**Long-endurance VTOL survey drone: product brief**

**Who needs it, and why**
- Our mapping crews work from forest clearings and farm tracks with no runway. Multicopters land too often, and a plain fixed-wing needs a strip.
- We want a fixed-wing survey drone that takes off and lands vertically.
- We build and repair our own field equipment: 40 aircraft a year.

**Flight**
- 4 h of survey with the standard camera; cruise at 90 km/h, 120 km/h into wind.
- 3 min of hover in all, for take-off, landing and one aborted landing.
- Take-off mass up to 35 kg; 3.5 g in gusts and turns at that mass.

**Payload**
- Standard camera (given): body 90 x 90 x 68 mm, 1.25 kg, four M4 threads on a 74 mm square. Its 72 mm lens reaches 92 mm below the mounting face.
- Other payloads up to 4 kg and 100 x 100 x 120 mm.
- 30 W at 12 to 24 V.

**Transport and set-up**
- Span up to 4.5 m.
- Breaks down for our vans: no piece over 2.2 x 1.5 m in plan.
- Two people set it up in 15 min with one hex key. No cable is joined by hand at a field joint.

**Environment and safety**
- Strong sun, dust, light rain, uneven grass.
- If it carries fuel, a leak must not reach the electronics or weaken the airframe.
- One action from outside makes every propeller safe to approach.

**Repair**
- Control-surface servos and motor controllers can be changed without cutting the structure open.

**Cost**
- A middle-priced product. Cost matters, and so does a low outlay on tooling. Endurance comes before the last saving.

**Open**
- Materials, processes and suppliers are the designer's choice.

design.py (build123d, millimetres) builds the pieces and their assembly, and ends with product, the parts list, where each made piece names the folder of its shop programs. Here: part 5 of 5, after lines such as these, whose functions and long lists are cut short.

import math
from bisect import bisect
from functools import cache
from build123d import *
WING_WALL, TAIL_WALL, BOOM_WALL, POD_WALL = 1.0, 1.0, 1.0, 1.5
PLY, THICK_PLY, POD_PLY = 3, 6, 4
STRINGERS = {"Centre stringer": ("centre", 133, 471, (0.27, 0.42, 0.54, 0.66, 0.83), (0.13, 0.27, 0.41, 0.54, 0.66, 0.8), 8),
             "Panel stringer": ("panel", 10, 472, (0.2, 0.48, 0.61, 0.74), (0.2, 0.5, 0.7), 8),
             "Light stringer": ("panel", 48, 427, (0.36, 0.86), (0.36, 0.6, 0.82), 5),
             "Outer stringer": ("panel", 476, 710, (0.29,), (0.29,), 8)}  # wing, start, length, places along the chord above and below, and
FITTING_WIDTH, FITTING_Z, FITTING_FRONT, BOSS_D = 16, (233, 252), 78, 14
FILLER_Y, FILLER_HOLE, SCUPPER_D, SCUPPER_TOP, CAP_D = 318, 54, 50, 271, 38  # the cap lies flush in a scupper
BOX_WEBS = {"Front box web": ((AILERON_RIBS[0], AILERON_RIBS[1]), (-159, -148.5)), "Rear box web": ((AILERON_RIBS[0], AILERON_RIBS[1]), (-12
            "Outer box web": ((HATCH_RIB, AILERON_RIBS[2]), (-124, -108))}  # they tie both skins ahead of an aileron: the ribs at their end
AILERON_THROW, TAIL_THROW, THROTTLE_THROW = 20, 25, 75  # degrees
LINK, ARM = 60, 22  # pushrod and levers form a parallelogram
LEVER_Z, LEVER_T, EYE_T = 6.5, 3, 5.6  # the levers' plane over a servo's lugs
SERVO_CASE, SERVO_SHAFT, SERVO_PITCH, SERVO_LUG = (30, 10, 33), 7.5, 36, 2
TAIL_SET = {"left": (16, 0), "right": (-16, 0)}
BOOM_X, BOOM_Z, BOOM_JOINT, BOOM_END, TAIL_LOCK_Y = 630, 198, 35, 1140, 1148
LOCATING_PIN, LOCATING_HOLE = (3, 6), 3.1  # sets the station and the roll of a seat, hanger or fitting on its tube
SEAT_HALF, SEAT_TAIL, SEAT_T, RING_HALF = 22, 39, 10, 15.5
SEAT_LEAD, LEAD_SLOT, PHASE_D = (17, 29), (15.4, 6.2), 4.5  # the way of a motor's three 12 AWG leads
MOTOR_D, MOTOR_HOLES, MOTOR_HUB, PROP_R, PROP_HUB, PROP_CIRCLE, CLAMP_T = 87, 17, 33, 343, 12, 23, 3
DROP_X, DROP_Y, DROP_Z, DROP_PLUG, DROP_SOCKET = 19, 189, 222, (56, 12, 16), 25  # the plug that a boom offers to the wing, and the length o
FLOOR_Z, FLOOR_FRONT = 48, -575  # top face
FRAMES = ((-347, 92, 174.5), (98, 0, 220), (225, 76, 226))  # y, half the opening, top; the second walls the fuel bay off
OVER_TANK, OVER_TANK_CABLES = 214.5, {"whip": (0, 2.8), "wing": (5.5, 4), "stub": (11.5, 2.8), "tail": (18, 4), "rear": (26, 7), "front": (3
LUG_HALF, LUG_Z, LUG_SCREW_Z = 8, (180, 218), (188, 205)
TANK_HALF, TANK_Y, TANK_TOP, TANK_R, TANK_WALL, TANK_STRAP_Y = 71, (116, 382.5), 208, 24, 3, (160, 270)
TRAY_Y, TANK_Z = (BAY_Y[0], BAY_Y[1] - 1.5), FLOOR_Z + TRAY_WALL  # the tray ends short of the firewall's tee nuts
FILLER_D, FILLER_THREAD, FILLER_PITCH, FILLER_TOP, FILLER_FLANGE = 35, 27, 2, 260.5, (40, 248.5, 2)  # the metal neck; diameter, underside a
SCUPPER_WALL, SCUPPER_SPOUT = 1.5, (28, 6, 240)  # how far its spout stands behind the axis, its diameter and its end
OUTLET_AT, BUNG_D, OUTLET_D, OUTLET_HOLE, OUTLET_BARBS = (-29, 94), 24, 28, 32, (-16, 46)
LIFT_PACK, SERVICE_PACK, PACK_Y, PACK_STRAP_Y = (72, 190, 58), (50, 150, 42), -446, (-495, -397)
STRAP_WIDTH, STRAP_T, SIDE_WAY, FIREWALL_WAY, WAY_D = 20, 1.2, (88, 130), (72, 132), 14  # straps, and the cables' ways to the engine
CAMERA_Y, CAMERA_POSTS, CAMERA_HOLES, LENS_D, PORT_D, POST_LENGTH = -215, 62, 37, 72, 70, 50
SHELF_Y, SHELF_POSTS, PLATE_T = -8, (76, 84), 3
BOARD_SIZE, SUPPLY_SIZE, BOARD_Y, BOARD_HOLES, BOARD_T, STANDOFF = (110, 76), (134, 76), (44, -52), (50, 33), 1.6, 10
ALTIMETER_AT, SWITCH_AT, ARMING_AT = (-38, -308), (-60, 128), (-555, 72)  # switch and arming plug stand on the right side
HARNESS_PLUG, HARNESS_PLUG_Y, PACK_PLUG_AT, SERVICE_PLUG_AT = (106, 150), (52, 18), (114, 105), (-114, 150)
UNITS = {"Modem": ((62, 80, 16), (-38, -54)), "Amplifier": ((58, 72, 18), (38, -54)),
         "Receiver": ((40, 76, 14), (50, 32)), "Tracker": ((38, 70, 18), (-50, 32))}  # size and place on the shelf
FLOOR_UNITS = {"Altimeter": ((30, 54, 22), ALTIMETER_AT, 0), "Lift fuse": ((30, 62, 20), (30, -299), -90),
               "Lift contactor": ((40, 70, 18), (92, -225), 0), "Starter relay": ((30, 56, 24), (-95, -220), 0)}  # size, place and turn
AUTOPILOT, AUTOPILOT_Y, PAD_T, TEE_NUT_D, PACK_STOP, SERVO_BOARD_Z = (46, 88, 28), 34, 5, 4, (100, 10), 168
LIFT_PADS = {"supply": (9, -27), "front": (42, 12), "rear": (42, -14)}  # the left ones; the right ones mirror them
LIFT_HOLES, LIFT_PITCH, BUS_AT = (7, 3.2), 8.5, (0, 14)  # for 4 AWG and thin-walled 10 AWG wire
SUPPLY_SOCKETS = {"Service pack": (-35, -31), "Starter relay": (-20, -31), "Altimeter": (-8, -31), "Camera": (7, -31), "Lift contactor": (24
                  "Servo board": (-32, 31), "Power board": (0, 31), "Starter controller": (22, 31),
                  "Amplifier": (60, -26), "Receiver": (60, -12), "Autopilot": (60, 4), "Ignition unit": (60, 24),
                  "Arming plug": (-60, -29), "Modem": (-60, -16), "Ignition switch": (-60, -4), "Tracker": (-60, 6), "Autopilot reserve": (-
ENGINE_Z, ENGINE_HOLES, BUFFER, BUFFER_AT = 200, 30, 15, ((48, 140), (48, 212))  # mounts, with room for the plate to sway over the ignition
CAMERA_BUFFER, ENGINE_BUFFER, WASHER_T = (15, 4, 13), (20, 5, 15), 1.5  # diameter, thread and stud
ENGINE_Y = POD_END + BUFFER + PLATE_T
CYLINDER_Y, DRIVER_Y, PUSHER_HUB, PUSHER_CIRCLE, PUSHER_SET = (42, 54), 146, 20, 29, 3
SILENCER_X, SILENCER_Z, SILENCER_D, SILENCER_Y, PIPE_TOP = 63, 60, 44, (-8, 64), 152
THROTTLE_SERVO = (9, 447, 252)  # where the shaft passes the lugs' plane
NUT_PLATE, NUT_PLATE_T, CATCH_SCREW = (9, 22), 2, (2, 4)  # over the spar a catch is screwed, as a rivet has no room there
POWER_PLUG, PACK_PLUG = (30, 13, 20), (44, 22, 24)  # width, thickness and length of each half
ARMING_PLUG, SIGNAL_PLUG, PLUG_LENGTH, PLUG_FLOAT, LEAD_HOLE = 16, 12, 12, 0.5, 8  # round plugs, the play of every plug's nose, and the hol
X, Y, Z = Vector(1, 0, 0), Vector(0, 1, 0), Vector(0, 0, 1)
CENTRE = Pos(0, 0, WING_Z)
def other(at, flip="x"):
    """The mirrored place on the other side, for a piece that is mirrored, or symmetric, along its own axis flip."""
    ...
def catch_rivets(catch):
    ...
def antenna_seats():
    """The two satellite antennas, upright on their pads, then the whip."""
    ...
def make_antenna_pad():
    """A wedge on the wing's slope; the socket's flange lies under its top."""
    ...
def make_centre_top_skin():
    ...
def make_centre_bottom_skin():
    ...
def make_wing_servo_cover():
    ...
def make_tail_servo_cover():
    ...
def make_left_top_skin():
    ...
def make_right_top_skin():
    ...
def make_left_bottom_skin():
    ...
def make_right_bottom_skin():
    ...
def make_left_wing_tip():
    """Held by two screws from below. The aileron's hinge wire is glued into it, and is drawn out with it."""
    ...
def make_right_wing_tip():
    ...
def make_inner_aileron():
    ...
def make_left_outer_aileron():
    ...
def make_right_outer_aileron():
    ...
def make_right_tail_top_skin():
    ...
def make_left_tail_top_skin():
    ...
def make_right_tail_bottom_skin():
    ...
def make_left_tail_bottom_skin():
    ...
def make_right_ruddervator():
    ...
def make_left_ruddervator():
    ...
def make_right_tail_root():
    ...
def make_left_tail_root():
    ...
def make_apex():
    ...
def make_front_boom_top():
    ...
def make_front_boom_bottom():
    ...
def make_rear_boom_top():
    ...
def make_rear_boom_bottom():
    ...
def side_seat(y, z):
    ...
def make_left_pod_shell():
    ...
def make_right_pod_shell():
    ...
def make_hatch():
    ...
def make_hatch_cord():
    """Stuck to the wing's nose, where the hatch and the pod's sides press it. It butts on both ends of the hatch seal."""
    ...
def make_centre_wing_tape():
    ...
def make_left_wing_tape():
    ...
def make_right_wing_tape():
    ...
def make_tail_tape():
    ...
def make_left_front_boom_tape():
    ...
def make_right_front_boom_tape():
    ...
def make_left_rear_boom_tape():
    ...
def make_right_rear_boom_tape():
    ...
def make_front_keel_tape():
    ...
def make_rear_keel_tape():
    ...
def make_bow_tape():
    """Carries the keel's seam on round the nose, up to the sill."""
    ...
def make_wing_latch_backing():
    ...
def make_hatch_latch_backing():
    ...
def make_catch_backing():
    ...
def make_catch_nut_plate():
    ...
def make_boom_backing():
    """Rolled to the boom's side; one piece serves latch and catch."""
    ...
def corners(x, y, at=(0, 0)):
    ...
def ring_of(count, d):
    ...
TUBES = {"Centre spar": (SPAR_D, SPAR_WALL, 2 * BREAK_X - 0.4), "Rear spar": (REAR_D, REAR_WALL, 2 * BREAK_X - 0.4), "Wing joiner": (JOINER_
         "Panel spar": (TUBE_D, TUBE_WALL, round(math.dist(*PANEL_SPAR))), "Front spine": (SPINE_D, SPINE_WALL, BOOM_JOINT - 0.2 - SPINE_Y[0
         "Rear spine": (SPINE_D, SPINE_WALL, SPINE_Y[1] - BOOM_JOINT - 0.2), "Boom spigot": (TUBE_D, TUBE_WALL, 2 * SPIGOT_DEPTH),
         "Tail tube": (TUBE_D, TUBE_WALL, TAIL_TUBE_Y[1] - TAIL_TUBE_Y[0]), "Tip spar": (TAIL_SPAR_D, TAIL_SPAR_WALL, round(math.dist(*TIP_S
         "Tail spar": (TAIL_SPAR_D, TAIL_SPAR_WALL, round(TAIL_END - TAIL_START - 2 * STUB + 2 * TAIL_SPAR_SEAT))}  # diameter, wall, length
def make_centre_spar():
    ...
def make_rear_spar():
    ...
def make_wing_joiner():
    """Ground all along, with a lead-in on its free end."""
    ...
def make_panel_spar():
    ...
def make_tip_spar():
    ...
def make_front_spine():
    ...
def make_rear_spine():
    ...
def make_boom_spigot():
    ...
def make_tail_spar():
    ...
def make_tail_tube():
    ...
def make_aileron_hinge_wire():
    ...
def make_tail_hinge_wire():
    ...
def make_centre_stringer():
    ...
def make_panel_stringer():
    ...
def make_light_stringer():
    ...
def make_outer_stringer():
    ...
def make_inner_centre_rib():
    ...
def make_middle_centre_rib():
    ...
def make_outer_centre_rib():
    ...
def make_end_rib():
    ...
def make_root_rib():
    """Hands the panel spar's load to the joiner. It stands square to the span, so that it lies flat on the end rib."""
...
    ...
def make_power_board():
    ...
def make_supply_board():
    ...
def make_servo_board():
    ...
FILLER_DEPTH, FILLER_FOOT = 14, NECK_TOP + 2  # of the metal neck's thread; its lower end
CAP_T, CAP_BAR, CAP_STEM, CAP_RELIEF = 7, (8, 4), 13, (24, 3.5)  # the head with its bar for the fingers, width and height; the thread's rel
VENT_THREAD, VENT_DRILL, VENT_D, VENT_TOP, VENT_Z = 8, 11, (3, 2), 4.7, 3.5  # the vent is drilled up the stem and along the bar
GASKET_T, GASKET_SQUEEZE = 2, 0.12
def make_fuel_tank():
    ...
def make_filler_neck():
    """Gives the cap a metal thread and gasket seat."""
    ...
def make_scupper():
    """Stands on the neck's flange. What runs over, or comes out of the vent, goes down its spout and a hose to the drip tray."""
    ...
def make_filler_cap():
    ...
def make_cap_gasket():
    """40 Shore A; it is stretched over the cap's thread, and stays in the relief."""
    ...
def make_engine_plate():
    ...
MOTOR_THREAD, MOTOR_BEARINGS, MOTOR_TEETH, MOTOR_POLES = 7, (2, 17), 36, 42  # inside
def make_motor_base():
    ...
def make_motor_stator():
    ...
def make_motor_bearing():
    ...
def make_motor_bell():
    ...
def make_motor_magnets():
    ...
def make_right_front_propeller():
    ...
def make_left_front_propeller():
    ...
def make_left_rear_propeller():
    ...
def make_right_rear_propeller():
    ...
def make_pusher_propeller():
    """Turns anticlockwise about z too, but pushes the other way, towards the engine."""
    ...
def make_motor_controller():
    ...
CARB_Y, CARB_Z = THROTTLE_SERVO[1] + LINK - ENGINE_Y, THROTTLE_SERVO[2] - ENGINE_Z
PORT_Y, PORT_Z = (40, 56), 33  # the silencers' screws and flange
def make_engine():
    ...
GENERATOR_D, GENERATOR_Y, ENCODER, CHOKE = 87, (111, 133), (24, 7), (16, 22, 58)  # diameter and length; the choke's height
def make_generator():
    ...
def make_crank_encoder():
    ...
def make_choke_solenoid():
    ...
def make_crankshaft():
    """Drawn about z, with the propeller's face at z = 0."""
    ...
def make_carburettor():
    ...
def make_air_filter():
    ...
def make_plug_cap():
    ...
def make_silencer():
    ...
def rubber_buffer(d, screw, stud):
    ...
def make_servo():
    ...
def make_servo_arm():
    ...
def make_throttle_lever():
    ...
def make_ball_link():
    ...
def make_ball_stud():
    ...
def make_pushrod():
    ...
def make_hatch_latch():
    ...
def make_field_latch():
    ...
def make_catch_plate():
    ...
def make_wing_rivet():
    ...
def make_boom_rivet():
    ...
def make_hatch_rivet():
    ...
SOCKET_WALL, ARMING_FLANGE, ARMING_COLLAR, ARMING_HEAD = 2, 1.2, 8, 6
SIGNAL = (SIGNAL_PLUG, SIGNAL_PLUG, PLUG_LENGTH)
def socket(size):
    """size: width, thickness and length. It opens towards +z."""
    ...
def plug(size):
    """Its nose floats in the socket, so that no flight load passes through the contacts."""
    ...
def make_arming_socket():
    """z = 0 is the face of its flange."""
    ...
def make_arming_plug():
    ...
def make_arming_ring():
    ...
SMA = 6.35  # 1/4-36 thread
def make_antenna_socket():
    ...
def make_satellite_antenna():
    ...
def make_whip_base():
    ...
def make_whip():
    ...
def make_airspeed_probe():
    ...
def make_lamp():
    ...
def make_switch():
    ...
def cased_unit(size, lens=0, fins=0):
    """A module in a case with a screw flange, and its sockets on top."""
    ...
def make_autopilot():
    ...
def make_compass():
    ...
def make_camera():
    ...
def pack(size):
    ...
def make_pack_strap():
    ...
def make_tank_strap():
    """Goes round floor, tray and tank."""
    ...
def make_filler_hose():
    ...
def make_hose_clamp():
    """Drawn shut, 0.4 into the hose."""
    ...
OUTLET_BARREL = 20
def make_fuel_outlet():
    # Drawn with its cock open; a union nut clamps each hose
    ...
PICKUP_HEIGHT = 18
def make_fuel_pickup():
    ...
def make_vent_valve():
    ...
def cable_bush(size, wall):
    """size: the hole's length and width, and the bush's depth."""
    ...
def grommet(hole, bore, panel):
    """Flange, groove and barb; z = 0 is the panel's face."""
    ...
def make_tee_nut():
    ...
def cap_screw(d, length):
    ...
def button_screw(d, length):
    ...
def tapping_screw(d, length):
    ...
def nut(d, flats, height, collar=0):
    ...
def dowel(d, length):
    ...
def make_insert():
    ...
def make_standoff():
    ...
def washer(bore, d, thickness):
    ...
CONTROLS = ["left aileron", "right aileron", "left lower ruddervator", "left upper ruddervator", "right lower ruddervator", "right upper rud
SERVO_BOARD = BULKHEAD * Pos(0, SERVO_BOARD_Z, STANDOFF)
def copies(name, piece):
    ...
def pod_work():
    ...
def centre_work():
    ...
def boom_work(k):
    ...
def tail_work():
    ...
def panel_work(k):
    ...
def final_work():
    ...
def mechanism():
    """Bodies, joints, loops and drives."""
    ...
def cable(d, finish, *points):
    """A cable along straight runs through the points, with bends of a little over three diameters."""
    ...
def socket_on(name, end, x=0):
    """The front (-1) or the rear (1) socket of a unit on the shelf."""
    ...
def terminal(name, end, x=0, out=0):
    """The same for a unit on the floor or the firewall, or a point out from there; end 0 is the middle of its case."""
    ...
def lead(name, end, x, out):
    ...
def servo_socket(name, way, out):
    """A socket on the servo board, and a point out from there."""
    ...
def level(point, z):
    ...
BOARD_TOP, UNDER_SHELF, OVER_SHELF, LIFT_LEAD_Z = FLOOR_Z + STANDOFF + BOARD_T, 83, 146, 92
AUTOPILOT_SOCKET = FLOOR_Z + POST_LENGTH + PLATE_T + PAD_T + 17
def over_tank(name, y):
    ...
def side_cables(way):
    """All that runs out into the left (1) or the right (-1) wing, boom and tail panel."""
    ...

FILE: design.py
def lift_leads():
    """From the packs to their plugs; from the sockets through fuse and contactor, and as a pair to the power board."""
    (x, z), pins, face = PACK_PLUG_AT, PACK_PLUG[0] / 4, FRAMES[0][0] - POD_PLY / 2
    behind = lambda way, pin: [(way * x, face + PACK_PLUG[2], z + pin * pins), (way * x, FLOOR_UNITS["Lift fuse"][1][1], z + pin * pins)]
    pad = lambda way, y: [(way * LIFT_PADS["supply"][0], at, high) for at, high in ((y, LIFT_LEAD_Z), *((BOARD_Y[0] + LIFT_PADS["supply"][1], high) for high in (LIFT_LEAD_Z, BOARD_TOP)))]
    found = [cable(8, ("black", "red")[way * pin < 0], (way * (LIFT_PACK[0] + 0.5), PACK_Y - 78, 86 + 9 * pin), (way * (x - 3), PACK_Y - 78, 88 + 9 * pin), (way * x, PACK_Y, z + pin * pins),
                   (way * x, face - PACK_PLUG[2], z + pin * pins)) for way in (1, -1) for pin in (1, -1)]
    found += [cable(8, "red", *behind(way, -1), *lead("Lift fuse", way, 0, z - pins - terminal("Lift fuse", way).Z)[::-1]) for way in (1, -1)]
    into, out = terminal("Lift contactor", -1), terminal("Lift contactor", 1)
    found.append(cable(8, "red", *behind(-1, 1), (into.X, behind(-1, 1)[1][1], z + pins), level(into, z + pins), into))
    found.append(cable(8, "red", out, level(out, LIFT_LEAD_Z), (out.X, -136, LIFT_LEAD_Z), *pad(-1, -136)))
    return found + [cable(8, "black", *behind(1, 1), (104, -190, LIFT_LEAD_Z), (104, -126, LIFT_LEAD_Z), *pad(1, -126))]


def to_engine(way, dx, dz, y):
    """Through the bulkhead, along the tank, and out of the firewall to y."""
    points = [(SIDE_WAY[0], 70, SIDE_WAY[1]), (SIDE_WAY[0], 250, SIDE_WAY[1]), (FIREWALL_WAY[0] + 7, 355, FIREWALL_WAY[1]), (FIREWALL_WAY[0], 386, FIREWALL_WAY[1]), (FIREWALL_WAY[0], y, FIREWALL_WAY[1])]
    return [(way * (x + dx), at, z + dz) for x, at, z in points]


def pod_cables():
    plug_at = {name: Vector(x, BOARD_Y[1] + y, BOARD_TOP) for name, (x, y) in SUPPLY_SOCKETS.items()}
    leave = lambda name, z=UNDER_SHELF: [plug_at[name], level(plug_at[name], z)]
    ahead = lambda name, y, z: [*leave(name, z), (plug_at[name].X, y, z)]
    (x, z), face = SERVICE_PLUG_AT, FRAMES[0][0] - POD_PLY / 2
    behind = lambda dx: [(x + dx, face + POWER_PLUG[2], z), (x + dx, -290, z)]
    found = lift_leads() + [cable(7, "red", (-SERVICE_PACK[0] / 2, PACK_Y, 134), (x, PACK_Y, 142), (x, -400, z), (x, face - POWER_PLUG[2], z))]
    found.append(cable(6, "red", *behind(-7), (-120, -150, 90), *ahead("Service pack", -122, UNDER_SHELF)[::-1]))
    found.append(cable(7, "red", *behind(7), level(terminal("Starter relay", -1), z), terminal("Starter relay", -1)))
    found.append(cable(7, "red", *lead("Starter relay", 1, 0, 38), (-100, -25, 110), (-92, 15, 126), *to_engine(-1, 0, 0, 454), (-50, 454, 68), *lead("Starter controller", -1, 0, 25.5)[::-1]))
    found.append(cable(2, "grey", *ahead("Starter relay", -110, 70), (-72, -130, 70), (-78, -180, 78), *lead("Starter relay", 0, 9, 9)[::-1]))
    found.append(cable(2, "grey", *ahead("Lift contactor", -112, 74), (78, -135, 74), *lead("Lift contactor", 0, -14, 11)[::-1]))
    arming = [(other(side_seat(*ARMING_AT)) * Pos(0, 0, ARMING_FLANGE - PLUG_LENGTH - depth)).position for depth in (0, 12)]
    found.append(cable(2.5, "red", *arming, (-82, -532, 60), (-82, -350, 60), (-74, -290, 56), (-74, -135, 56), *ahead("Arming plug", -105, 76)[::-1]))
    found.append(cable(3, "grey", *ahead("Altimeter", -104, 75), (-46, -140, 75), (-46, -255, 80), *lead("Altimeter", 1, 0, 10)[::-1]))
    found.append(cable(4, "grey", *ahead("Camera", -104, 82), (-22, -126, 82), (-22, -126, 150), (-22, CAMERA_Y + 45, 150)))
    found.append(cable(2.5, "grey", *leave("Power board", 76), (BUS_AT[0], BOARD_Y[0] + BUS_AT[1], 76), (BUS_AT[0], BOARD_Y[0] + BUS_AT[1], BOARD_TOP)))
    feed = servo_socket("feed", 1, 2.5)[1]
    found.append(cable(5, "red", *ahead("Servo board", 90, 84), (feed.X, 90, 108), level(feed, 122), level(feed, SERVO_BOARD_Z - BOARD_SIZE[1] / 2)))
    signals = servo_socket("signals", 1, SERVO_BOARD.position.Y - BOARD_T - AUTOPILOT_Y - 33)
    found.append(cable(4, "grey", *signals, level(signals[1], AUTOPILOT_SOCKET)))
    for name, end, z in (("Amplifier", socket_on("Amplifier", -1), 134), ("Receiver", socket_on("Receiver", -1), 138), ("Autopilot", Vector(11, AUTOPILOT_Y - 33, AUTOPILOT_SOCKET), OVER_SHELF),
                         ("Modem", socket_on("Modem", -1), 134), ("Tracker", socket_on("Tracker", -1), 138), ("Autopilot reserve", Vector(-11, AUTOPILOT_Y - 33, AUTOPILOT_SOCKET), OVER_SHELF)):
        round_shelf = Vector(math.copysign(90, end.X), plug_at[name].Y, UNDER_SHELF)
        found.append(cable(3, "grey", *leave(name), round_shelf, level(round_shelf, z), level(end, z), end))
    lugs = (other(side_seat(*SWITCH_AT)) * Pos(0, 0, -18)).position
    found.append(cable(2.5, "red", *leave("Ignition switch"), (-107.5, lugs.Y, UNDER_SHELF), (-107.5, lugs.Y, lugs.Z), lugs))
    whip = (CENTRE * antenna_seats()[2] * Pos(0, 0, -8)).position
    ends = socket_on("Modem", 1), socket_on("Amplifier", 1, -3), socket_on("Amplifier", 1, 3)
    found.append(cable(2.8, "black", ends[0], level(ends[0], 132), level(ends[1], 132), ends[1]))
    found.append(cable(OVER_TANK_CABLES["whip"][1], "black", ends[2], level(ends[2], 170), over_tank("whip", 20), over_tank("whip", 196), (-6, 226, 236), level(whip, 240), whip))

    found.append(cable(3, "grey", *leave("Ignition unit"), (92, plug_at["Ignition unit"].Y, UNDER_SHELF), (90, -5, 122), *to_engine(1, 1, -2.5, 448), *lead("Ignition unit", 1, -2, 17.5)[::-1]))
    found.append(cable(3, "grey", *leave("Starter controller"), (97, plug_at["Starter controller"].Y, UNDER_SHELF), (95, -8, 126), *to_engine(1, 2, 1.8, 456), (64, 456, 80), *lead("Starter controller", 0, 10, 18)[::-1]))
    servo_end = (THROTTLE_SERVO[0] + 6 - SERVO_CASE[2], THROTTLE_SERVO[1] + 7, THROTTLE_SERVO[2])
    found.append(cable(2.5, "grey", *servo_socket("throttle", 1, 22), (86, 60, 146), *to_engine(1, -2.5, 0.5, 414), (66, 411, 166), (-4, 411, 226), (-32, 411, 246), (-32, *servo_end[1:]), servo_end))
    under = lambda y, r: [(0, ENGINE_Y + y, ENGINE_Z - r - 45), (0, ENGINE_Y + y, ENGINE_Z - r)]
    found.append(cable(8, "black", *lead("Starter controller", 1, 0, 30), *under(sum(GENERATOR_Y) / 2, GENERATOR_D / 2)))  # three phases
    found.append(cable(2, "black", *lead("Ignition unit", 1, 3, 50), *under(100, 28.5)))  # Hall sensor
    found.append(cable(2.5, "grey", (0, ENGINE_Y - 5.2, ENGINE_Z - ENCODER[0] / 2), (0, 412, 160), (-14, 412, 124), (-14, 412, 76), (-14, 438, 58), *lead("Starter controller", 0, -10, 12.5)[::-1]))
    inlet, choke = (ENGINE_Y + CARB_Y, ENGINE_Z + 43), (ENGINE_Y + CARB_Y, ENGINE_Z + CHOKE[2])
    found.append(cable(2, "black", (-13 - CHOKE[1], *choke), (-47, *choke), (-47, choke[0] + 4, 130), *lead("Starter controller", 0, 0, 40)[::-1]))
    for way, y in zip((1, -1), CYLINDER_Y):
        start = terminal("Ignition unit", -1, -3 * way)
        found.append(cable(4, "black", start, (start.X, ENGINE_Y + y, start.Z), (125 * way, ENGINE_Y + y, 124), (125 * way, ENGINE_Y + y, ENGINE_Z - 20)))
    pickup, barb = Vector(OUTLET_AT[0], FILLER_Y, TANK_Z + TANK_WALL + PICKUP_HEIGHT), lambda y: (OUTLET_AT[0], TANK_Y[1] + y, OUTLET_AT[1])
    found.append(cable(5, "yellow", pickup, level(pickup, OUTLET_AT[1]), barb(OUTLET_BARBS[0])))  # in the tank
    spout, behind_tank = FILLER_Y + SCUPPER_SPOUT[0], (TANK_Y[1] + TRAY_Y[1]) / 2
    found.append(cable(8, "yellow", (0, spout, SCUPPER_SPOUT[2]), (0, spout, 223), (0, behind_tank, 202), (0, behind_tank, TANK_Z + 3)))  # from the scupper to the tray
    return found + [cable(5, "yellow", barb(OUTLET_BARBS[1]), barb(107), (-41, inlet[0], 150), (-41, *inlet), (-19, *inlet))]  # fuel hose


# ---------------------------------------------------------------- the product

SHELL, NYLON, BLACK_NYLON = ("PC", "white paint"), ("PA12", "white paint"), ("PA12", "dark grey plastic")
WOOD, ALLOY, TUBING, BLACK_ALLOY = ("plywood", "birch"), ("aluminium 6061-T6", "aluminium"), ("aluminium 7075-T6", "aluminium"), ("aluminium 6061-T6", "black anodised aluminium")
STAINLESS, RUBBER, FOAM, BOARD = ("stainless steel 304", "stainless steel"), ("rubber NBR", "black rubber"), ("foam", "black foam"), ("FR4", "green plastic")
BRIGHT_SHEET, PAINTED_WOOD, HARD_TUBING = ("aluminium 5052-H32", "aluminium"), ("plywood", "dark grey paint"), ("aluminium 7075-T6", "black anodised aluminium")
BENT_ALLOY, POLYETHYLENE = ("aluminium 5052-H32", "black anodised aluminium"), ("HDPE", "white plastic")
MOTOR = "brushless outrunner motor 8010, 150 KV, 44 V 2400 W"
TWIN = "two-stroke flat twin petrol engine 61 cc, 4 kW, with pumped carburettor, choke solenoid, absolute crank encoder and 150 KV starter-generator, 5 N m at 80 A"
SERVO = "digital wing servo 30 x 10, steel gears, 7.4 V, 2 N m"
PILOT = "arming plug and socket 16 mm with a three-pin bayonet ring and sprung detent, two poles on doubled contacts, 28 V 5 A, sealed"
BATTERY, SERVICE = "anti-spark battery connector 44 x 22, 10 mm contacts, 200 A, 300 A peak", "anti-spark battery connector 30 x 13, 90 A"
SMALL_LATCH, LARGE_LATCH = "stainless toggle latch with its catch plate, 42 long, 200 N", "stainless toggle latch with its catch plate, 52 long, 300 N"
HARNESS = "latching connector 30 x 13, 2 x 90 A and 4 signal contacts"
WHIP = "whip antenna 868 MHz with knuckle, SMA"
CARBON_TUBES = {"Centre spar": "", "Rear spar": "", "Panel spar": "", "Tip spar": "", "Front spine": "", "Rear spine": "", "Wing joiner": ", ground and chamfered"}
CARBON_DENSITY = 1.55e-3  # g a mm3
TAPE_GRAMS = {"Centre wing tape": 19, "Left wing tape": 17, "Right wing tape": 17, "Tail tape": 8, "Left front boom tape": 4, "Right front boom tape": 4,
              "Left rear boom tape": 7, "Right rear boom tape": 7, "Front keel tape": 5, "Rear keel tape": 8, "Bow tape": 2}


def made(stock, *names, **flags):
    return {name: {"folder": name.lower().replace(" ", "_"), "material": stock[0], "finish": stock[1]} | flags for name in names}


def bought(what, finish, material, grams, *threads):
    return {"bought": what, "finish": finish, "material": material, "grams": grams} | ({"threads": list(threads)} if threads else {})


def carbon_tube(name):
    """Its outer ply of glass keeps the carbon off the aluminium fittings."""
    d, wall, length = TUBES[name]
    what = f"roll-wrapped carbon tube {d} x {d - 2 * wall:g} with a glass outer ply, {length:.0f} long" + CARBON_TUBES[name]
    return bought(what, "#242426 plastic", "carbon fibre", round(math.pi * (d - wall) * wall * length * CARBON_DENSITY))


def standard(size, finish="stainless steel"):
    return {"bought": size, "finish": finish}


def thread(d, start, way, length, male=False, pitch=None):
    return {"male": male, "d": d, "pitch": pitch or {2: 0.4, 3: 0.5, 4: 0.7, 5: 0.8, 6: 1}[d], "from": tuple(start), "to": tuple(Vector(start) + way * length)}

if __name__ == "__main__":
    assembly = Compound(children=[
        *copies("Left pod shell", make_left_pod_shell()),  # Left pod shell
        *copies("Right pod shell", make_right_pod_shell()),  # Right pod shell
        *copies("Hatch", make_hatch()),  # Hatch
        *copies("Centre top skin", make_centre_top_skin()),  # Centre top skin
        *copies("Centre bottom skin", make_centre_bottom_skin()),  # Centre bottom skin
        *copies("Left top skin", make_left_top_skin()),  # Left top skin
        *copies("Left bottom skin", make_left_bottom_skin()),  # Left bottom skin
        *copies("Right top skin", make_right_top_skin()),  # Right top skin
        *copies("Right bottom skin", make_right_bottom_skin()),  # Right bottom skin
        *copies("Front boom top", make_front_boom_top()),  # Front boom top
        *copies("Front boom bottom", make_front_boom_bottom()),  # Front boom bottom
        *copies("Rear boom top", make_rear_boom_top()),  # Rear boom top
        *copies("Rear boom bottom", make_rear_boom_bottom()),  # Rear boom bottom
        *copies("Left tail top skin", make_left_tail_top_skin()),  # Left tail top skin
        *copies("Left tail bottom skin", make_left_tail_bottom_skin()),  # Left tail bottom skin
        *copies("Right tail top skin", make_right_tail_top_skin()),  # Right tail top skin
        *copies("Right tail bottom skin", make_right_tail_bottom_skin()),  # Right tail bottom skin
        *copies("Left wing tip", make_left_wing_tip()),  # Left wing tip
        *copies("Right wing tip", make_right_wing_tip()),  # Right wing tip
        *copies("Inner aileron", make_inner_aileron()),  # Inner aileron
        *copies("Left outer aileron", make_left_outer_aileron()),  # Left outer aileron
        *copies("Right outer aileron", make_right_outer_aileron()),  # Right outer aileron
        *copies("Left ruddervator", make_left_ruddervator()),  # Left ruddervator
        *copies("Right ruddervator", make_right_ruddervator()),  # Right ruddervator
        *copies("Left tail root", make_left_tail_root()),  # Left tail root
        *copies("Right tail root", make_right_tail_root()),  # Right tail root
        *copies("Apex", make_apex()),  # Apex
        *copies("Wing servo cover", make_wing_servo_cover()),  # Wing servo cover
        *copies("Tail servo cover", make_tail_servo_cover()),  # Tail servo cover
        *copies("Nose plug", make_nose_plug()),  # Nose plug
        *copies("Controller hanger", make_controller_hanger()),  # Controller hanger
        *copies("Plug saddle", make_plug_saddle()),  # Plug saddle
        *copies("Antenna pad", make_antenna_pad()),  # Antenna pad
        *copies("Drip tray", make_drip_tray()),  # Drip tray
        *copies("Scupper", make_scupper()),  # Scupper
        *copies("Floor", make_floor()),  # Floor
        *copies("Tank floor", make_tank_floor()),  # Tank floor
        *copies("Nose frame", make_nose_frame()),  # Nose frame
        *copies("Front wing frame", make_front_wing_frame()),  # Front wing frame
        *copies("Rear wing frame", make_rear_wing_frame()),  # Rear wing frame
        *copies("Hatch sill", make_hatch_sill()),  # Hatch sill
        *copies("Hatch frame", make_hatch_frame()),  # Hatch frame
        *copies("Boom bulkhead", make_boom_bulkhead()),  # Boom bulkhead
        *copies("Tail rib", make_tail_rib()),  # Tail rib
        *copies("Tail web", make_tail_web()),  # Tail web
        *copies("Short tail web", make_short_tail_web()),  # Short tail web
        *copies("Aileron web", make_aileron_web()),  # Aileron web
        *copies("Outer aileron web", make_outer_aileron_web()),  # Outer aileron web
        *copies("Front box web", make_front_box_web()),  # Front box web
        *copies("Rear box web", make_rear_box_web()),  # Rear box web
        *copies("Outer box web", make_outer_box_web()),  # Outer box web
        *copies("Centre stringer", make_centre_stringer()),  # Centre stringer
        *copies("Panel stringer", make_panel_stringer()),  # Panel stringer
        *copies("Light stringer", make_light_stringer()),  # Light stringer
        *copies("Outer stringer", make_outer_stringer()),  # Outer stringer
        *copies("Inner centre rib", make_inner_centre_rib()),  # Inner centre rib
        *copies("Middle centre rib", make_middle_centre_rib()),  # Middle centre rib
        *copies("Outer centre rib", make_outer_centre_rib()),  # Outer centre rib
        *copies("End rib", make_end_rib()),  # End rib
        *copies("Inner hinge rib", make_inner_hinge_rib()),  # Inner hinge rib
        *copies("Servo rib", make_servo_rib()),  # Servo rib
        *copies("Hatch rib", make_hatch_rib()),  # Hatch rib
        *copies("Outer hinge rib", make_outer_hinge_rib()),  # Outer hinge rib
        *copies("Probe pad", make_probe_pad()),  # Probe pad
        *copies("Plug bracket", make_plug_bracket()),  # Plug bracket
        *copies("Pack stop", make_pack_stop()),  # Pack stop
        *copies("Tank stop", make_tank_stop()),  # Tank stop
        *copies("Centre spar", make_centre_spar()),  # Centre spar
        *copies("Rear spar", make_rear_spar()),  # Rear spar
        *copies("Wing joiner", make_wing_joiner()),  # Wing joiner
        *copies("Panel spar", make_panel_spar()),  # Panel spar
        *copies("Tip spar", make_tip_spar()),  # Tip spar
        *copies("Front spine", make_front_spine()),  # Front spine
        *copies("Rear spine", make_rear_spine()),  # Rear spine
        *copies("Boom spigot", make_boom_spigot()),  # Boom spigot
        *copies("Tail tube", make_tail_tube()),  # Tail tube
        *copies("Tail spar", make_tail_spar()),  # Tail spar
        *copies("Wing fitting", make_wing_fitting()),  # Wing fitting
        *copies("Wing lug", make_wing_lug()),  # Wing lug
        *copies("Boom hanger", make_boom_hanger()),  # Boom hanger
        *copies("Motor seat", make_motor_seat()),  # Motor seat
        *copies("Post", make_post()),  # Post
        *copies("Tail bush", make_tail_bush()),  # Tail bush
        *copies("Camera plate", make_camera_plate()),  # Camera plate
        *copies("Avionics shelf", make_avionics_shelf()),  # Avionics shelf
        *copies("Root rib", make_root_rib()),  # Root rib
        *copies("Joiner rib", make_joiner_rib()),  # Joiner rib
        *copies("Rotor clamp", make_rotor_clamp()),  # Rotor clamp
        *copies("Pusher clamp", make_pusher_clamp()),  # Pusher clamp
        *copies("Filler cap", make_filler_cap()),  # Filler cap
        *copies("Filler neck", make_filler_neck()),  # Filler neck
        *copies("Twist pin", make_twist_pin()),  # Twist pin
        *copies("Aileron hinge wire", make_aileron_hinge_wire()),  # Aileron hinge wire
        *copies("Tail hinge wire", make_tail_hinge_wire()),  # Tail hinge wire
        *copies("Skid", make_skid()),  # Skid
        *copies("Cap gasket", make_cap_gasket()),  # Cap gasket
        *copies("Hatch seal", make_hatch_seal()),  # Hatch seal
        *copies("Bulkhead seal", make_bulkhead_seal()),  # Bulkhead seal
        *copies("Autopilot pad", make_autopilot_pad()),  # Autopilot pad
        *copies("Front tank pad", make_front_tank_pad()),  # Front tank pad
        *copies("Rear tank pad", make_rear_tank_pad()),  # Rear tank pad
        *copies("Power board", make_power_board()),  # Power board
        *copies("Supply board", make_supply_board()),  # Supply board
        *copies("Servo board", make_servo_board()),  # Servo board
        *copies("Engine plate", make_engine_plate()),  # Engine plate
        *copies("Heat shield", make_heat_shield()),  # Heat shield
        *copies("Wing latch backing", make_wing_latch_backing()),  # Wing latch backing
        *copies("Hatch latch backing", make_hatch_latch_backing()),  # Hatch latch backing
        *copies("Catch backing", make_catch_backing()),  # Catch backing
        *copies("Catch nut plate", make_catch_nut_plate()),  # Catch nut plate
        *copies("Boom backing", make_boom_backing()),  # Boom backing
        *copies("Firewall", make_firewall()),  # Firewall
        *copies("Fuel tank", make_fuel_tank()),  # Fuel tank
        *copies("Centre wing tape", make_centre_wing_tape()),  # Centre wing tape
        *copies("Left wing tape", make_left_wing_tape()),  # Left wing tape
        *copies("Right wing tape", make_right_wing_tape()),  # Right wing tape
        *copies("Tail tape", make_tail_tape()),  # Tail tape
        *copies("Left front boom tape", make_left_front_boom_tape()),  # Left front boom tape
        *copies("Right front boom tape", make_right_front_boom_tape()),  # Right front boom tape
        *copies("Left rear boom tape", make_left_rear_boom_tape()),  # Left rear boom tape
        *copies("Right rear boom tape", make_right_rear_boom_tape()),  # Right rear boom tape
        *copies("Front keel tape", make_front_keel_tape()),  # Front keel tape
        *copies("Rear keel tape", make_rear_keel_tape()),  # Rear keel tape
        *copies("Bow tape", make_bow_tape()),  # Bow tape
        *copies("Hatch cord", make_hatch_cord()),  # Hatch cord
        *copies("Motor base", make_motor_base()),  # Motor base
        *copies("Motor stator", make_motor_stator()),  # Motor stator
        *copies("Motor bearing", make_motor_bearing()),  # Motor bearing
        *copies("Motor bell", make_motor_bell()),  # Motor bell
        *copies("Motor magnets", make_motor_magnets()),  # Motor magnets
        *copies("Left front propeller", make_left_front_propeller()),  # Left front propeller
        *copies("Right front propeller", make_right_front_propeller()),  # Right front propeller
        *copies("Left rear propeller", make_left_rear_propeller()),  # Left rear propeller
        *copies("Right rear propeller", make_right_rear_propeller()),  # Right rear propeller
        *copies("Motor controller", make_motor_controller()),  # Motor controller
        *copies("Engine", make_engine()),  # Engine
        *copies("Crankshaft", make_crankshaft()),  # Crankshaft
        *copies("Generator", make_generator()),  # Generator
        *copies("Crank encoder", make_crank_encoder()),  # Crank encoder
        *copies("Choke solenoid", make_choke_solenoid()),  # Choke solenoid
        *copies("Carburettor", make_carburettor()),  # Carburettor
        *copies("Throttle lever", make_throttle_lever()),  # Throttle lever
        *copies("Air filter", make_air_filter()),  # Air filter
        *copies("Plug cap", make_plug_cap()),  # Plug cap
        *copies("Silencer", make_silencer()),  # Silencer
        *copies("Pusher propeller", make_pusher_propeller()),  # Pusher propeller
        *copies("Ignition unit", cased_unit(MOUNTED["Ignition unit"][0])),  # Ignition unit
        *copies("Rubber buffer", rubber_buffer(*CAMERA_BUFFER)),  # Rubber buffer
        *copies("Engine buffer", rubber_buffer(*ENGINE_BUFFER)),  # Engine buffer
        *copies("Starter controller", cased_unit(MOUNTED["Starter controller"][0], fins=8)),  # Starter controller
        *copies("Starter relay", cased_unit(MOUNTED["Starter relay"][0])),  # Starter relay
        *copies("Fuel outlet", make_fuel_outlet()),  # Fuel outlet
        *copies("Fuel pickup", make_fuel_pickup()),  # Fuel pickup
        *copies("Vent valve", make_vent_valve()),  # Vent valve
        *copies("Filler hose", make_filler_hose()),  # Filler hose
        *copies("Hose clamp", make_hose_clamp()),  # Hose clamp
        *copies("Servo", make_servo()),  # Servo
        *copies("Servo arm", make_servo_arm()),  # Servo arm
        *copies("Ball link", make_ball_link()),  # Ball link
        *copies("Ball stud", make_ball_stud()),  # Ball stud
        *copies("Hatch latch", make_hatch_latch()),  # Hatch latch
        *copies("Hatch catch", make_catch_plate()),  # Hatch catch
        *copies("Field latch", make_field_latch()),  # Field latch
        *copies("Field catch", make_catch_plate()),  # Field catch
        *copies("Hatch rivet", make_hatch_rivet()),  # Hatch rivet
        *copies("Wing rivet", make_wing_rivet()),  # Wing rivet
        *copies("Boom rivet", make_boom_rivet()),  # Boom rivet
        *copies("Power socket", socket(POWER_PLUG)),  # Power socket
        *copies("Power plug", plug(POWER_PLUG)),  # Power plug
        *copies("Drop socket", socket((*DROP_PLUG[:2], DROP_SOCKET))),  # Drop socket
        *copies("Drop plug", plug(DROP_PLUG)),  # Drop plug
        *copies("Pack socket", socket(PACK_PLUG)),  # Pack socket
        *copies("Pack plug", plug(PACK_PLUG)),  # Pack plug
        *copies("Service socket", socket(POWER_PLUG)),  # Service socket
        *copies("Service plug", plug(POWER_PLUG)),  # Service plug
        *copies("Arming socket", make_arming_socket()),  # Arming socket
        *copies("Arming plug", make_arming_plug()),  # Arming plug
        *copies("Arming ring", make_arming_ring()),  # Arming ring
        *copies("Harness socket", socket(POWER_PLUG)),  # Harness socket
        *copies("Harness plug", plug(POWER_PLUG)),  # Harness plug
        *copies("Lift fuse", cased_unit(MOUNTED["Lift fuse"][0])),  # Lift fuse
        *copies("Lift contactor", cased_unit(MOUNTED["Lift contactor"][0])),  # Lift contactor
        *copies("Seat bush", cable_bush((*LEAD_SLOT, SEAT_T - 1), 0.75)),  # Seat bush
        *copies("Tube bush", cable_bush((LEAD_HOLE, LEAD_HOLE, 2.5), 0.6)),  # Tube bush
        *copies("Filler grommet", grommet(FILLER_HOLE, SCUPPER_D - 0.4, WING_WALL)),  # Filler grommet
        *copies("Bulkhead grommet", grommet(WAY_D, 10, POD_PLY)),  # Bulkhead grommet
        *copies("Firewall grommet", grommet(WAY_D, 10, THICK_PLY)),  # Firewall grommet
        *copies("Outlet grommet", grommet(OUTLET_HOLE, OUTLET_BARREL, THICK_PLY)),  # Outlet grommet
        *copies("Tee nut", make_tee_nut()),  # Tee nut
        *copies("Signal socket", socket(SIGNAL)),  # Signal socket
        *copies("Signal plug", plug(SIGNAL)),  # Signal plug
        *copies("Antenna socket", make_antenna_socket()),  # Antenna socket
        *copies("Satellite antenna", make_satellite_antenna()),  # Satellite antenna
        *copies("Whip base", make_whip_base()),  # Whip base
        *copies("Whip", make_whip()),  # Whip
        *copies("Airspeed probe", make_airspeed_probe()),  # Airspeed probe
        *copies("Red lamp", make_lamp()),  # Red lamp
        *copies("Green lamp", make_lamp()),  # Green lamp
        *copies("Ignition switch", make_switch()),  # Ignition switch
        *copies("Autopilot", make_autopilot()),  # Autopilot
        *copies("Compass", make_compass()),  # Compass
        *copies("Modem", cased_unit(UNITS["Modem"][0])),  # Modem
        *copies("Amplifier", cased_unit(UNITS["Amplifier"][0])),  # Amplifier
        *copies("Receiver", cased_unit(UNITS["Receiver"][0])),  # Receiver
        *copies("Tracker", cased_unit(UNITS["Tracker"][0])),  # Tracker
        *copies("Altimeter", cased_unit(FLOOR_UNITS["Altimeter"][0], 16)),  # Altimeter
        *copies("Camera", make_camera()),  # Camera
        *copies("Lift pack", pack(LIFT_PACK)),  # Lift pack
        *copies("Service pack", pack(SERVICE_PACK)),  # Service pack
        *copies("Pack strap", make_pack_strap()),  # Pack strap
        *copies("Tank strap", make_tank_strap()),  # Tank strap
        *copies("Standoff", make_standoff()),  # Standoff
        *copies("Switch nut", nut(6, 10, 3)),  # Switch nut
        *copies("Pushrod", make_pushrod()),  # Pushrod
        *copies("Apex insert", make_insert()),  # Apex insert
        *copies("Wing screw", cap_screw(6, 30)),  # Wing screw
        *copies("Lug screw", cap_screw(4, 16)),  # Lug screw
        *copies("Lug washer", washer(4.3, 9, 0.8)),  # Lug washer
        *copies("Penny washer", washer(5.3, 20, WASHER_T)),  # Penny washer
        *copies("Motor screw", cap_screw(4, 16)),  # Motor screw
        *copies("Rotor screw", cap_screw(3, 20)),  # Rotor screw
        *copies("Pusher screw", cap_screw(5, 30)),  # Pusher screw
        *copies("Engine screw", cap_screw(5, 12)),  # Engine screw
        *copies("Silencer screw", cap_screw(4, 16)),  # Silencer screw
        *copies("Camera screw", cap_screw(4, 10)),  # Camera screw
        *copies("Apex screw", button_screw(4, 8)),  # Apex screw
        *copies("Tail screw", button_screw(3, 8)),  # Tail screw
        *copies("Shelf screw", button_screw(4, 10)),  # Shelf screw
        *copies("Board screw", button_screw(3, 6)),  # Board screw
        *copies("Unit screw", button_screw(3, 6)),  # Unit screw
        *copies("Nose screw", tapping_screw(2.9, 9.5)),  # Nose screw
        *copies("Tip screw", tapping_screw(2.9, 9.5)),  # Tip screw
        *copies("Controller screw", tapping_screw(2.9, 9.5)),  # Controller screw
        *copies("Flange screw", button_screw(3, 8)),  # Flange screw
        *copies("Servo screw", cap_screw(2, 8)),  # Servo screw
        *copies("Catch screw", cap_screw(*CATCH_SCREW)),  # Catch screw
        *copies("Servo nut", nut(2, 4, 1.6)),  # Servo nut
        *copies("Post nut", nut(4, 7, 3.2, 1.8)),  # Post nut
        *copies("Buffer nut", nut(4, 7, 3.2, 1.8)),  # Buffer nut
        *copies("Engine nut", nut(5, 8, 4.7, 1.5)),  # Engine nut
        *copies("Rod nut", nut(3, 5.5, 1.5)),  # Rod nut
        *copies("Standoff nut", nut(3, 5.5, 2.4)),  # Standoff nut
        *copies("Pin nut", nut(5, 8, 4.7, 1.5)),  # Pin nut
        *copies("Stud nut", nut(2, 4, 1.6)),  # Stud nut
        *copies("Hatch peg", dowel(4, 10)),  # Hatch peg
        *copies("Boom dowel", dowel(4, 16)),  # Boom dowel
        *copies("Aileron dowel", dowel(5, 24)),  # Aileron dowel
        *copies("Locating pin", dowel(*LOCATING_PIN)),  # Locating pin
    ])

    work = [pod_work(), centre_work(), boom_work(0), boom_work(1), tail_work(), panel_work(0), panel_work(1), final_work()]
    spin = lambda turns, push: {name + " rotor": 360 * turns for name in ("left front", "left rear", "right front", "right rear")} | {"pusher": 360 * push}
    steer = lambda roll, pitch, throttle: {name + " servo": angle for name, angle in zip(CONTROLS, (roll, -roll, pitch - TAIL_SET["left"][0], pitch, pitch - TAIL_SET["right"][0], pitch, -throttle))}
    product = {
        "name": "VTOL fixed-wing survey drone",
        "yearly": 40,
        "pieces": {
            **made(SHELL, "Left pod shell", "Right pod shell", "Hatch", "Centre top skin", "Centre bottom skin", "Left top skin", "Left bottom skin", "Right top skin", "Right bottom skin"),
            **made(SHELL, "Front boom top", "Front boom bottom", "Rear boom top", "Rear boom bottom", "Left tail top skin", "Left tail bottom skin", "Right tail top skin", "Right tail bottom skin"),
            **made(NYLON, "Left wing tip", "Right wing tip", "Inner aileron", "Left outer aileron", "Right outer aileron", "Left ruddervator", "Right ruddervator", "Left tail root", "Right tail root", "Apex"),
            **made(NYLON, "Wing servo cover", "Tail servo cover", flexible=True),
            **made(BLACK_NYLON, "Nose plug", "Controller hanger", "Plug saddle", "Antenna pad", "Drip tray", "Scupper"),
            **made(WOOD, "Floor", "Nose frame", "Hatch sill", "Hatch frame", "Boom bulkhead", "Tail rib", "Tail web", "Short tail web", "Aileron web", "Outer aileron web", *STRINGERS, *BOX_WEBS),
            **made(WOOD, "Inner centre rib", "Middle centre rib", "Outer centre rib", "End rib", "Inner hinge rib", "Servo rib", "Hatch rib", "Outer hinge rib", "Probe pad", "Plug bracket", "Pack stop"),
            **made(TUBING, "Tail tube", "Tail spar"), **made(HARD_TUBING, "Boom spigot"),
            **made(ALLOY, "Wing fitting", "Wing lug", "Boom hanger", "Motor seat", "Post", "Tail bush", "Camera plate", "Avionics shelf", "Root rib", "Joiner rib"),
            **made(BLACK_ALLOY, "Rotor clamp", "Pusher clamp", "Filler cap", "Filler neck"),
            **made(STAINLESS, "Twist pin", "Aileron hinge wire", "Tail hinge wire", "Catch nut plate"),
            **made(RUBBER, "Skid", "Cap gasket"), **made(FOAM, "Hatch seal", "Bulkhead seal", "Autopilot pad", "Front tank pad", "Rear tank pad"), **made(BOARD, "Power board", "Supply board", "Servo board"),
            **made(BENT_ALLOY, "Engine plate"), **made(BRIGHT_SHEET, "Heat shield", "Wing latch backing", "Hatch latch backing", "Catch backing", "Boom backing"),
            **made(PAINTED_WOOD, "Front wing frame", "Rear wing frame", "Tank floor", "Firewall", "Tank stop"), **made(POLYETHYLENE, "Fuel tank"),

            **{name: bought("woven glass tape, 0.3 mm, wetted with epoxy", "white fabric", "glass fibre", grams) | {"flexible": True} for name, grams in TAPE_GRAMS.items()},
            **{name: carbon_tube(name) for name in CARBON_TUBES},
            "Hatch cord": bought("closed-cell EPDM foam cord 5 mm", "black foam", "foam", 1),

            "Motor base": bought(MOTOR, "polished aluminium", "aluminium", 45, *(thread(4, (x, y, 0), Z, MOTOR_THREAD) for x, y in corners(MOTOR_HOLES, MOTOR_HOLES))),
            "Motor stator": bought(MOTOR, "copper", "copper", 150),
            "Motor bearing": bought(MOTOR, "steel", "steel", 6),
            "Motor bell": bought(MOTOR, "black anodised aluminium", "aluminium", 85, *(thread(3, (x, y, MOTOR_HUB), -Z, MOTOR_THREAD) for x, y in ring_of(4, PROP_CIRCLE))),
            "Motor magnets": bought(MOTOR, "nickel", "steel", 35),
            "Left front propeller": bought("carbon propeller 29 x 9.5 inch, clockwise", "#242426 plastic", "carbon fibre", 95),
            "Right front propeller": bought("carbon propeller 29 x 9.5 inch, anticlockwise", "#242426 plastic", "carbon fibre", 95),
            "Left rear propeller": bought("carbon propeller 27 x 8.8 inch, anticlockwise", "#242426 plastic", "carbon fibre", 80),
            "Right rear propeller": bought("carbon propeller 27 x 8.8 inch, clockwise", "#242426 plastic", "carbon fibre", 80),
            "Motor controller": bought("brushless speed controller 12S, 44 V 80 A, with heat sink and input capacitors", "black anodised aluminium", "aluminium", 90),
            "Engine": bought(TWIN, "#6c6c6e paint", "aluminium", 1080, *(thread(5, (x, 0, z), Y, 11) for x, z in corners(ENGINE_HOLES, ENGINE_HOLES)),
                             *(thread(4, (way * SILENCER_X, y, PORT_Z), -Z, 10) for way in (1, -1) for y in PORT_Y)),
            "Crankshaft": bought(TWIN, "steel", "steel", 330, *(thread(5, (x, y, 0), -Z, 12) for x, y in ring_of(4, PUSHER_CIRCLE))),
            "Generator": bought(TWIN, "black paint", "steel", 330),
            "Crank encoder": bought(TWIN, "black anodised aluminium", "aluminium", 12),
            "Choke solenoid": bought(TWIN, "black paint", "steel", 22),
            "Carburettor": bought(TWIN, "#38383a paint", "aluminium", 90),
            "Throttle lever": bought(TWIN, "brass", "brass", 6, thread(2, (ARM, 0, LEVER_Z), Z, LEVER_T)),
            "Air filter": bought(TWIN, "black anodised aluminium", "aluminium", 40),
            "Plug cap": bought(TWIN, "steel", "steel", 30),
            "Silencer": bought("silencer for a 61 cc twin, with 16 mm tail pipe", "#cfc6bf paint", "aluminium", 95),
            "Pusher propeller": bought("carbon pusher propeller 20 x 12 inch", "#1c1c1e plastic", "carbon fibre", 120),
            "Ignition unit": bought("twin ignition unit with Hall sensor input and speed output, 7.4 V 6 W", "aluminium", "aluminium", 150),
            **{name: bought(what, "black rubber", "zinc steel", grams, thread(d, (0, 0, 0), -Z, stud, True), thread(d, (0, 0, BUFFER), Z, stud, True)) for name, what, grams, (_, d, stud) in (
                ("Rubber buffer", "rubber buffer mount 15 x 15 M4, two studs 13 mm", 8, CAMERA_BUFFER),
                ("Engine buffer", "fail-safe buffer mount 20 x 15 M5 with interlocked plates, silicone for 200 C, two studs 15 mm", 16, ENGINE_BUFFER))},
            "Penny washer": bought("penny washer 5.3 x 20 x 1.5", "stainless steel", "stainless steel", 3.4),
            "Starter controller": bought("starter-generator controller 150 W, finned and sealed: 100 V bridge, 80 A in the phases, step-down stage from 18 to 80 V to 16.8 V 9 A with over-voltage cut-out, "
                                         "100 V diode for the starting current, encoder input and choke output; it also parks the propeller", "black anodised aluminium", "aluminium", 180),
            "Starter relay": bought("relay 70 A, 12 V coil, with a 60 A fuse in a sealed holder", "black plastic", "PA6", 45),
            "Fuel outlet": bought("expanding tank bung 24 mm, FKM, with shut-off cock and two union nuts for 3 mm hose", "black rubber", "rubber FKM", 24),
            "Fuel pickup": bought("weighted fuel pickup 16 mm with sintered filter, for 3 mm hose", "brass", "brass", 14),
            "Vent valve": bought("two-way tank vent valve M6 for petrol: lets air in at 0.3 kPa and vapour out at 3 kPa", "brass", "brass", 4, thread(6, (0, 0, 0), -Z, 6, True)),
            "Filler hose": bought("petrol filler hose 32 x 39, NBR, 36 long", "black rubber", "rubber NBR", 18),
            "Hose clamp": bought("stepless ear clamp 41 x 7, stainless", "stainless steel", "stainless steel", 5),
            "Servo": bought(SERVO, "black anodised aluminium", "aluminium", 29),
            "Servo arm": bought(SERVO, "black anodised aluminium", "aluminium", 3, thread(2, (ARM, 0, LEVER_Z), Z, LEVER_T)),
            "Ball link": bought("ball link M3, play-free", "black plastic", "PA6", 1, thread(3, (17, 0, EYE_T / 2), -X, 10)),
            "Ball stud": bought("shoulder stud M2 for a ball link", "steel", "stainless steel", 0.6, thread(2, (0, 0, 0), -Z, 5.5, True)),
            "Hatch latch": bought(SMALL_LATCH, "stainless steel", "stainless steel", 5.5),
            "Hatch catch": bought(SMALL_LATCH, "stainless steel", "stainless steel", 1.2),
            "Field latch": bought(LARGE_LATCH, "stainless steel", "stainless steel", 9),
            "Field catch": bought(LARGE_LATCH, "stainless steel", "stainless steel", 1.2),
            "Hatch rivet": bought("closed-end blind rivet 2.4 x 6.5, aluminium", "aluminium", "aluminium", 0.2) | {"set": True},
            "Wing rivet": bought("closed-end blind rivet 2.4 x 6, aluminium", "aluminium", "aluminium", 0.2) | {"set": True},
            "Boom rivet": bought("closed-end blind rivet 2.4 x 6, aluminium", "aluminium", "aluminium", 0.2) | {"set": True},
            "Power socket": bought("blind-mate socket 30 x 13, 2 x 90 A and 4 signal contacts", "black plastic", "PA6", 9),
            "Power plug": bought("blind-mate plug 30 x 13 with floating contacts, 2 x 90 A and 4 signal contacts", "black plastic", "PA6", 10),
            "Drop socket": bought("blind-mate socket 56 x 12 with side entry, 4 x 90 A and 14 signal contacts", "black plastic", "PA6", 18),
            "Drop plug": bought("blind-mate plug 56 x 12 with floating contacts, 4 x 90 A and 14 signal contacts", "black plastic", "PA6", 17),
            "Pack socket": bought(BATTERY, "black plastic", "PA6", 26),
            "Pack plug": bought(BATTERY, "black plastic", "PA6", 28),
            "Service socket": bought(SERVICE, "black plastic", "PA6", 8),
            "Service plug": bought(SERVICE, "black plastic", "PA6", 8),
            "Arming socket": bought(PILOT, "black plastic", "PA6", 7),
            "Arming plug": bought(PILOT, "black plastic", "PA6", 4),
            "Arming ring": bought(PILOT, "red plastic", "PA6", 3),
            "Harness socket": bought(HARNESS, "black plastic", "PA6", 9),
            "Harness plug": bought(HARNESS, "black plastic", "PA6", 10),
            "Lift fuse": bought("bolt-down fuse 200 A 58 V in a covered holder", "black plastic", "PA6", 55),
            "Lift contactor": bought("solid-state contactor 60 V 300 A with pre-charge, control input 9 to 36 V", "black anodised aluminium", "aluminium", 120),
            "Seat bush": bought("oblong nylon cable bush 15.4 x 6.2 x 9", "black plastic", "PA6", 0.4),
            "Tube bush": bought("nylon cable bush 8 x 6.8 x 2.5", "black plastic", "PA6", 0.1),
            "Filler grommet": bought("NBR grommet 50 x 54 for a 1 mm panel", "black rubber", "rubber NBR", 2.5),
            "Bulkhead grommet": bought("NBR grommet 10 x 14 for a 4 mm panel", "black rubber", "rubber NBR", 0.8),
            "Firewall grommet": bought("NBR grommet 10 x 14 for a 6 mm panel", "black rubber", "rubber NBR", 1),
            "Outlet grommet": bought("NBR grommet 20 x 32 for a 6 mm panel", "black rubber", "rubber NBR", 5),
            "Tee nut": bought("tee nut M3 x 3.5 with claws, steel", "zinc steel", "steel", 0.7, thread(3, (0, 0, -0.8), Z, 4.3)),
            "Signal socket": bought("blind-mate socket 12 mm, 8 x 5 A", "black plastic", "PA6", 3),
            "Signal plug": bought("blind-mate plug 12 mm with floating contacts, 8 x 5 A", "black plastic", "PA6", 3),
            "Antenna socket": bought("SMA bulkhead socket with 16 mm flange, 50 ohm", "brass", "brass", 5, thread(SMA, (0, 0, 0), Z, 8, True, 0.706)),
            "Satellite antenna": bought("helix GNSS antenna 27 x 62, SMA", "black plastic", "ABS", 20, thread(SMA, (0, 0, 0), Z, 9, False, 0.706)),
            "Whip base": bought(WHIP, "brass", "brass", 9, thread(SMA, (0, 0, 0), Z, 9, False, 0.706)),
            "Whip": bought(WHIP, "black plastic", "ABS", 10),
            "Airspeed probe": bought("pitot probe with airspeed sensor, 5 V", "black anodised aluminium", "aluminium", 14),
            "Red lamp": bought("navigation LED, red, 5 V 0.3 W", "#b8322c plastic", "PC", 1),
            "Green lamp": bought("navigation LED, green, 5 V 0.3 W", "#24402f plastic", "PC", 1),
            "Ignition switch": bought("toggle switch, single pole, 28 V 3 A, bush M6 x 0.75", "stainless steel", "steel", 5, thread(6, (0, 0, -1), Z, 6, True, 0.75)),
            "Autopilot": bought("autopilot with inertial sensors, barometer, three CAN ports and two ORed power inputs, 5 V 3 W", "#d8641e plastic", "aluminium", 80),
            "Compass": bought("magnetometer for the CAN bus, 5 V 0.2 W", "black plastic", "ABS", 5),
            "Modem": bought("data-link modem 868 MHz and cellular, 12 V 4 W", "brass", "aluminium", 95),
            "Amplifier": bought("data-link amplifier, 12 V 6 W", "aluminium", "aluminium", 110),
            "Receiver": bought("two-antenna GNSS receiver, 5 V 2 W", "black anodised aluminium", "aluminium", 50),
            "Tracker": bought("satellite and cellular tracker, 5 V 1 W", "dark grey plastic", "ABS", 60),
            "Altimeter": bought("laser altimeter, 5 V 1 W", "black plastic", "ABS", 35),

            "Camera": bought("survey camera 100 MP with 50 mm lens, 12 to 24 V 16 W", "black anodised aluminium", "aluminium", 1250, *(thread(4, (x, y, 0), Z, 9) for x, y in corners(CAMERA_HOLES, CAMERA_HOLES))),
            "Lift pack": bought("lithium polymer battery pack 6S 22.2 V 12 Ah 25C, with balance lead, protection and thermistor", "#2c3f78 plastic", "lithium polymer", 1560),
            "Service pack": bought("lithium polymer battery pack 4S 14.8 V 6.6 Ah 25C, with protection and thermistor", "#3a3a3c plastic", "lithium polymer", 600),
            "Pack strap": bought("hook-and-loop strap 20 x 550", "black fabric", "fabric", 12) | {"flexible": True},
            "Tank strap": bought("hook-and-loop strap 20 x 650", "black fabric", "fabric", 14) | {"flexible": True},
            "Standoff": bought("hexagon standoff M3 x 10, male-female, brass", "brass", "brass", 2, thread(3, (0, 0, 0), -Z, 8, True), thread(3, (0, 0, STANDOFF), -Z, 6)),

            "Switch nut": standard("ISO4035 M6x0.75"), "Pushrod": standard("ROD M3x40"), "Apex insert": standard("INSERT M4x8", "brass"),
            "Wing screw": standard("ISO4762 M6x30", "blackened steel"), "Lug screw": standard("ISO4762 M4x16"), "Lug washer": standard("ISO7089 M4"),
            "Motor screw": standard("ISO4762 M4x16"), "Rotor screw": standard("ISO4762 M3x20"), "Pusher screw": standard("ISO4762 M5x30"),
            "Engine screw": standard("ISO4762 M5x12"), "Silencer screw": standard("ISO4762 M4x16"), "Camera screw": standard("ISO4762 M4x10"),
            "Apex screw": standard("ISO7380 M4x8", "blackened steel"), "Tail screw": standard("ISO7380 M3x8", "blackened steel"), "Shelf screw": standard("ISO7380 M4x10"),
            "Board screw": standard("ISO7380 M3x6"), "Unit screw": standard("ISO7380 M3x6"), "Nose screw": standard("TAPPING 2.9x9.5"),
            "Controller screw": standard("TAPPING 2.9x9.5"), "Flange screw": standard("ISO7380 M3x8"), "Servo screw": standard("ISO4762 M2x8"), "Servo nut": standard("ISO4032 M2"),
            "Post nut": standard("ISO10511 M4"), "Buffer nut": standard("ISO10511 M4"), "Standoff nut": standard("ISO4032 M3"), "Pin nut": standard("ISO7040 M5"), "Stud nut": standard("ISO4032 M2"),
            "Hatch peg": standard("ISO2338 4x10"), "Boom dowel": standard("ISO2338 4x16"), "Aileron dowel": standard("ISO2338 5x24"), "Locating pin": standard("ISO2338 3x6"),
            "Engine nut": standard("ISO7040 M5"), "Rod nut": standard("ISO4035 M3"), "Tip screw": standard("TAPPING 2.9x9.5"), "Catch screw": standard("ISO4762 M2x4"),
        },
        # Glue is epoxy, but silicone at the heat shield, polysulphide at tray and scupper, and adhesive tape at seals and pads. Plugs, dowels and the tail bush are glued while mated
        "joins": [join for _, joins in work for join in joins],
        **mechanism(),
        # Stop: the arming plug, locked by its bayonet in the nose's right side, closes the pilot loop. Pulled, it drops the lift contactor and the starter relay, and cuts the ignition.
        #   The loop carries the 4S pack's 13 to 16.8 V; a capacitor holds the contactor's 9 to 36 V input through a break of 30 ms.
        # Lift rail: two plugged 6S packs in series, 44.4 V, 110 A in hover, 188 A rated and 284 A peak, on 4 AWG through a 200 A fuse and the contactor to the power board.
        #   From a 70 A fuse there, two 10 AWG cores and the lift bus run to each of four 80 A controllers, and three 12 AWG phases on to its motor.
        # Starter: the plugged 4S pack feeds the starter controller with up to 55 A, on two 10 AWG cores through the fused relay, and is charged the same way in flight.
        #   The controller drives the generator's three 12 AWG phases and the choke, and reads the crank's encoder, whether the ignition is on or not.
        # Generator: 150 KV gives the controller's bridge 33 V at 5000 rpm and 50 V at 7500; it bears 80 V, or 12000 rpm. Its diode keeps that off the pack,
        #   and from 2700 rpm its step-down stage charges with 16.8 V, 9 A at most. It sheds its 8 W outside, in the air that the propeller draws.
        # Service rail: the 4S pack, 14.8 V, on two 12 AWG cores to the supply board, which also carries the avionics bus and the lift bus. It gives 14.8 V 3 A, fused, to the payload, and
        #   5 V twice for the autopilot alone, each from a fuse and a converter of its own and on a lead of its own;
        #   5 V 3 A, with a resettable fuse on each branch: receiver, tracker, altimeter, and the lamps in the booms;
        #   12 V 3 A: modem and amplifier;
        #   7.4 V 3 A: the ignition alone, which the outside switch or the autopilot also cuts. The ignition unit feeds both plugs and reads the Hall sensor;
        #   14.8 V 20 A, fused: the servo board, where each of the seven servos has a fuse and a 7.4 V 4 A converter of its own,
        #   and airspeed probe and compass each a fuse and a 5 V regulator. They answer on the autopilot's third bus.
        # On each board, sockets that differ in voltage or pin order differ in series or in their number of ways.
        "cables": side_cables(1) + side_cables(-1) + pod_cables(),
        "order": [step for steps, _ in work for step in steps],
        "show": [{"move": spin(4, 0), "seconds": 1.5, "steady": True}, {"move": spin(8, 3) | steer(0, 0, THROTTLE_THROW), "seconds": 1.5, "steady": True},
                 {"move": spin(8, 7) | steer(AILERON_THROW, 20, 60), "seconds": 1.5, "steady": True}, {"move": spin(8, 11) | steer(-AILERON_THROW, -20, 50), "seconds": 1.5, "steady": True}],
        "balances": True,
        "tools": [{"on": "Camera plate-1", "at": (0, CAMERA_Y, FLOOR_Z + POST_LENGTH + BUFFER), "payload_kg": 4}],
        "spec": {"size": [4010, 2210, 635], "grams": 23100, "volts": 44.4,
                 "flows": [{"of": "petrol", "in": (0, FILLER_Y, TANK_TOP), "out": (OUTLET_AT[0], TANK_Y[1] + OUTLET_BARBS[1] - 1, OUTLET_AT[1]), "bore": 2},
                           {"of": "air", "in": (0, FILLER_Y + CAP_D / 2 - 1, FILLER_TOP + (1 - GASKET_SQUEEZE) * GASKET_T + VENT_Z), "out": (0, FILLER_Y, TANK_TOP), "bore": 1.2}]},
    }
    for name, threads in {
        "Wing lug": [thread(6, (0, 0, FITTING_Z[0]), -Z, BOSS_THREAD), *(thread(4, (0, -LUG_HALF, z), Y, 2 * LUG_HALF) for z in LUG_SCREW_Z)],
        "Boom hanger": [thread(6, (0, 0, FITTING_Z[0] - BOOM_Z), -Z, BOSS_THREAD)],
        "Post": [thread(4, (0, 0, 0), -Z, POST_STUD, True), thread(4, (0, 0, POST_LENGTH), -Z, POST_THREAD)],
        "Tail bush": [thread(3, (0, -BUSH_D / 2, BUSH_LOCK), Y, (BUSH_D - BUSH_BORE) / 2)],
        "Avionics shelf": [thread(3, (x, y, PLATE_T / 2), -Z, PLATE_T) for x, y in shelf_threads()],
        "Twist pin": [thread(5, (0, 0, 0), Z, PIN_STUD, True)],
        "Catch nut plate": [thread(CATCH_SCREW[0], at.position + Z * NUT_PLATE_T / 2, -Z, NUT_PLATE_T) for at in catch_rivets(Pos())],
        "Filler neck": [thread(FILLER_THREAD, (0, 0, FILLER_TOP), -Z, FILLER_DEPTH, False, FILLER_PITCH)],
        "Filler cap": [thread(FILLER_THREAD, (0, 0, 0), -Z, CAP_STEM, True, FILLER_PITCH), thread(6, (0, 0, -CAP_STEM), Z, VENT_THREAD)],
    }.items():
        product["pieces"][name]["threads"] = threads
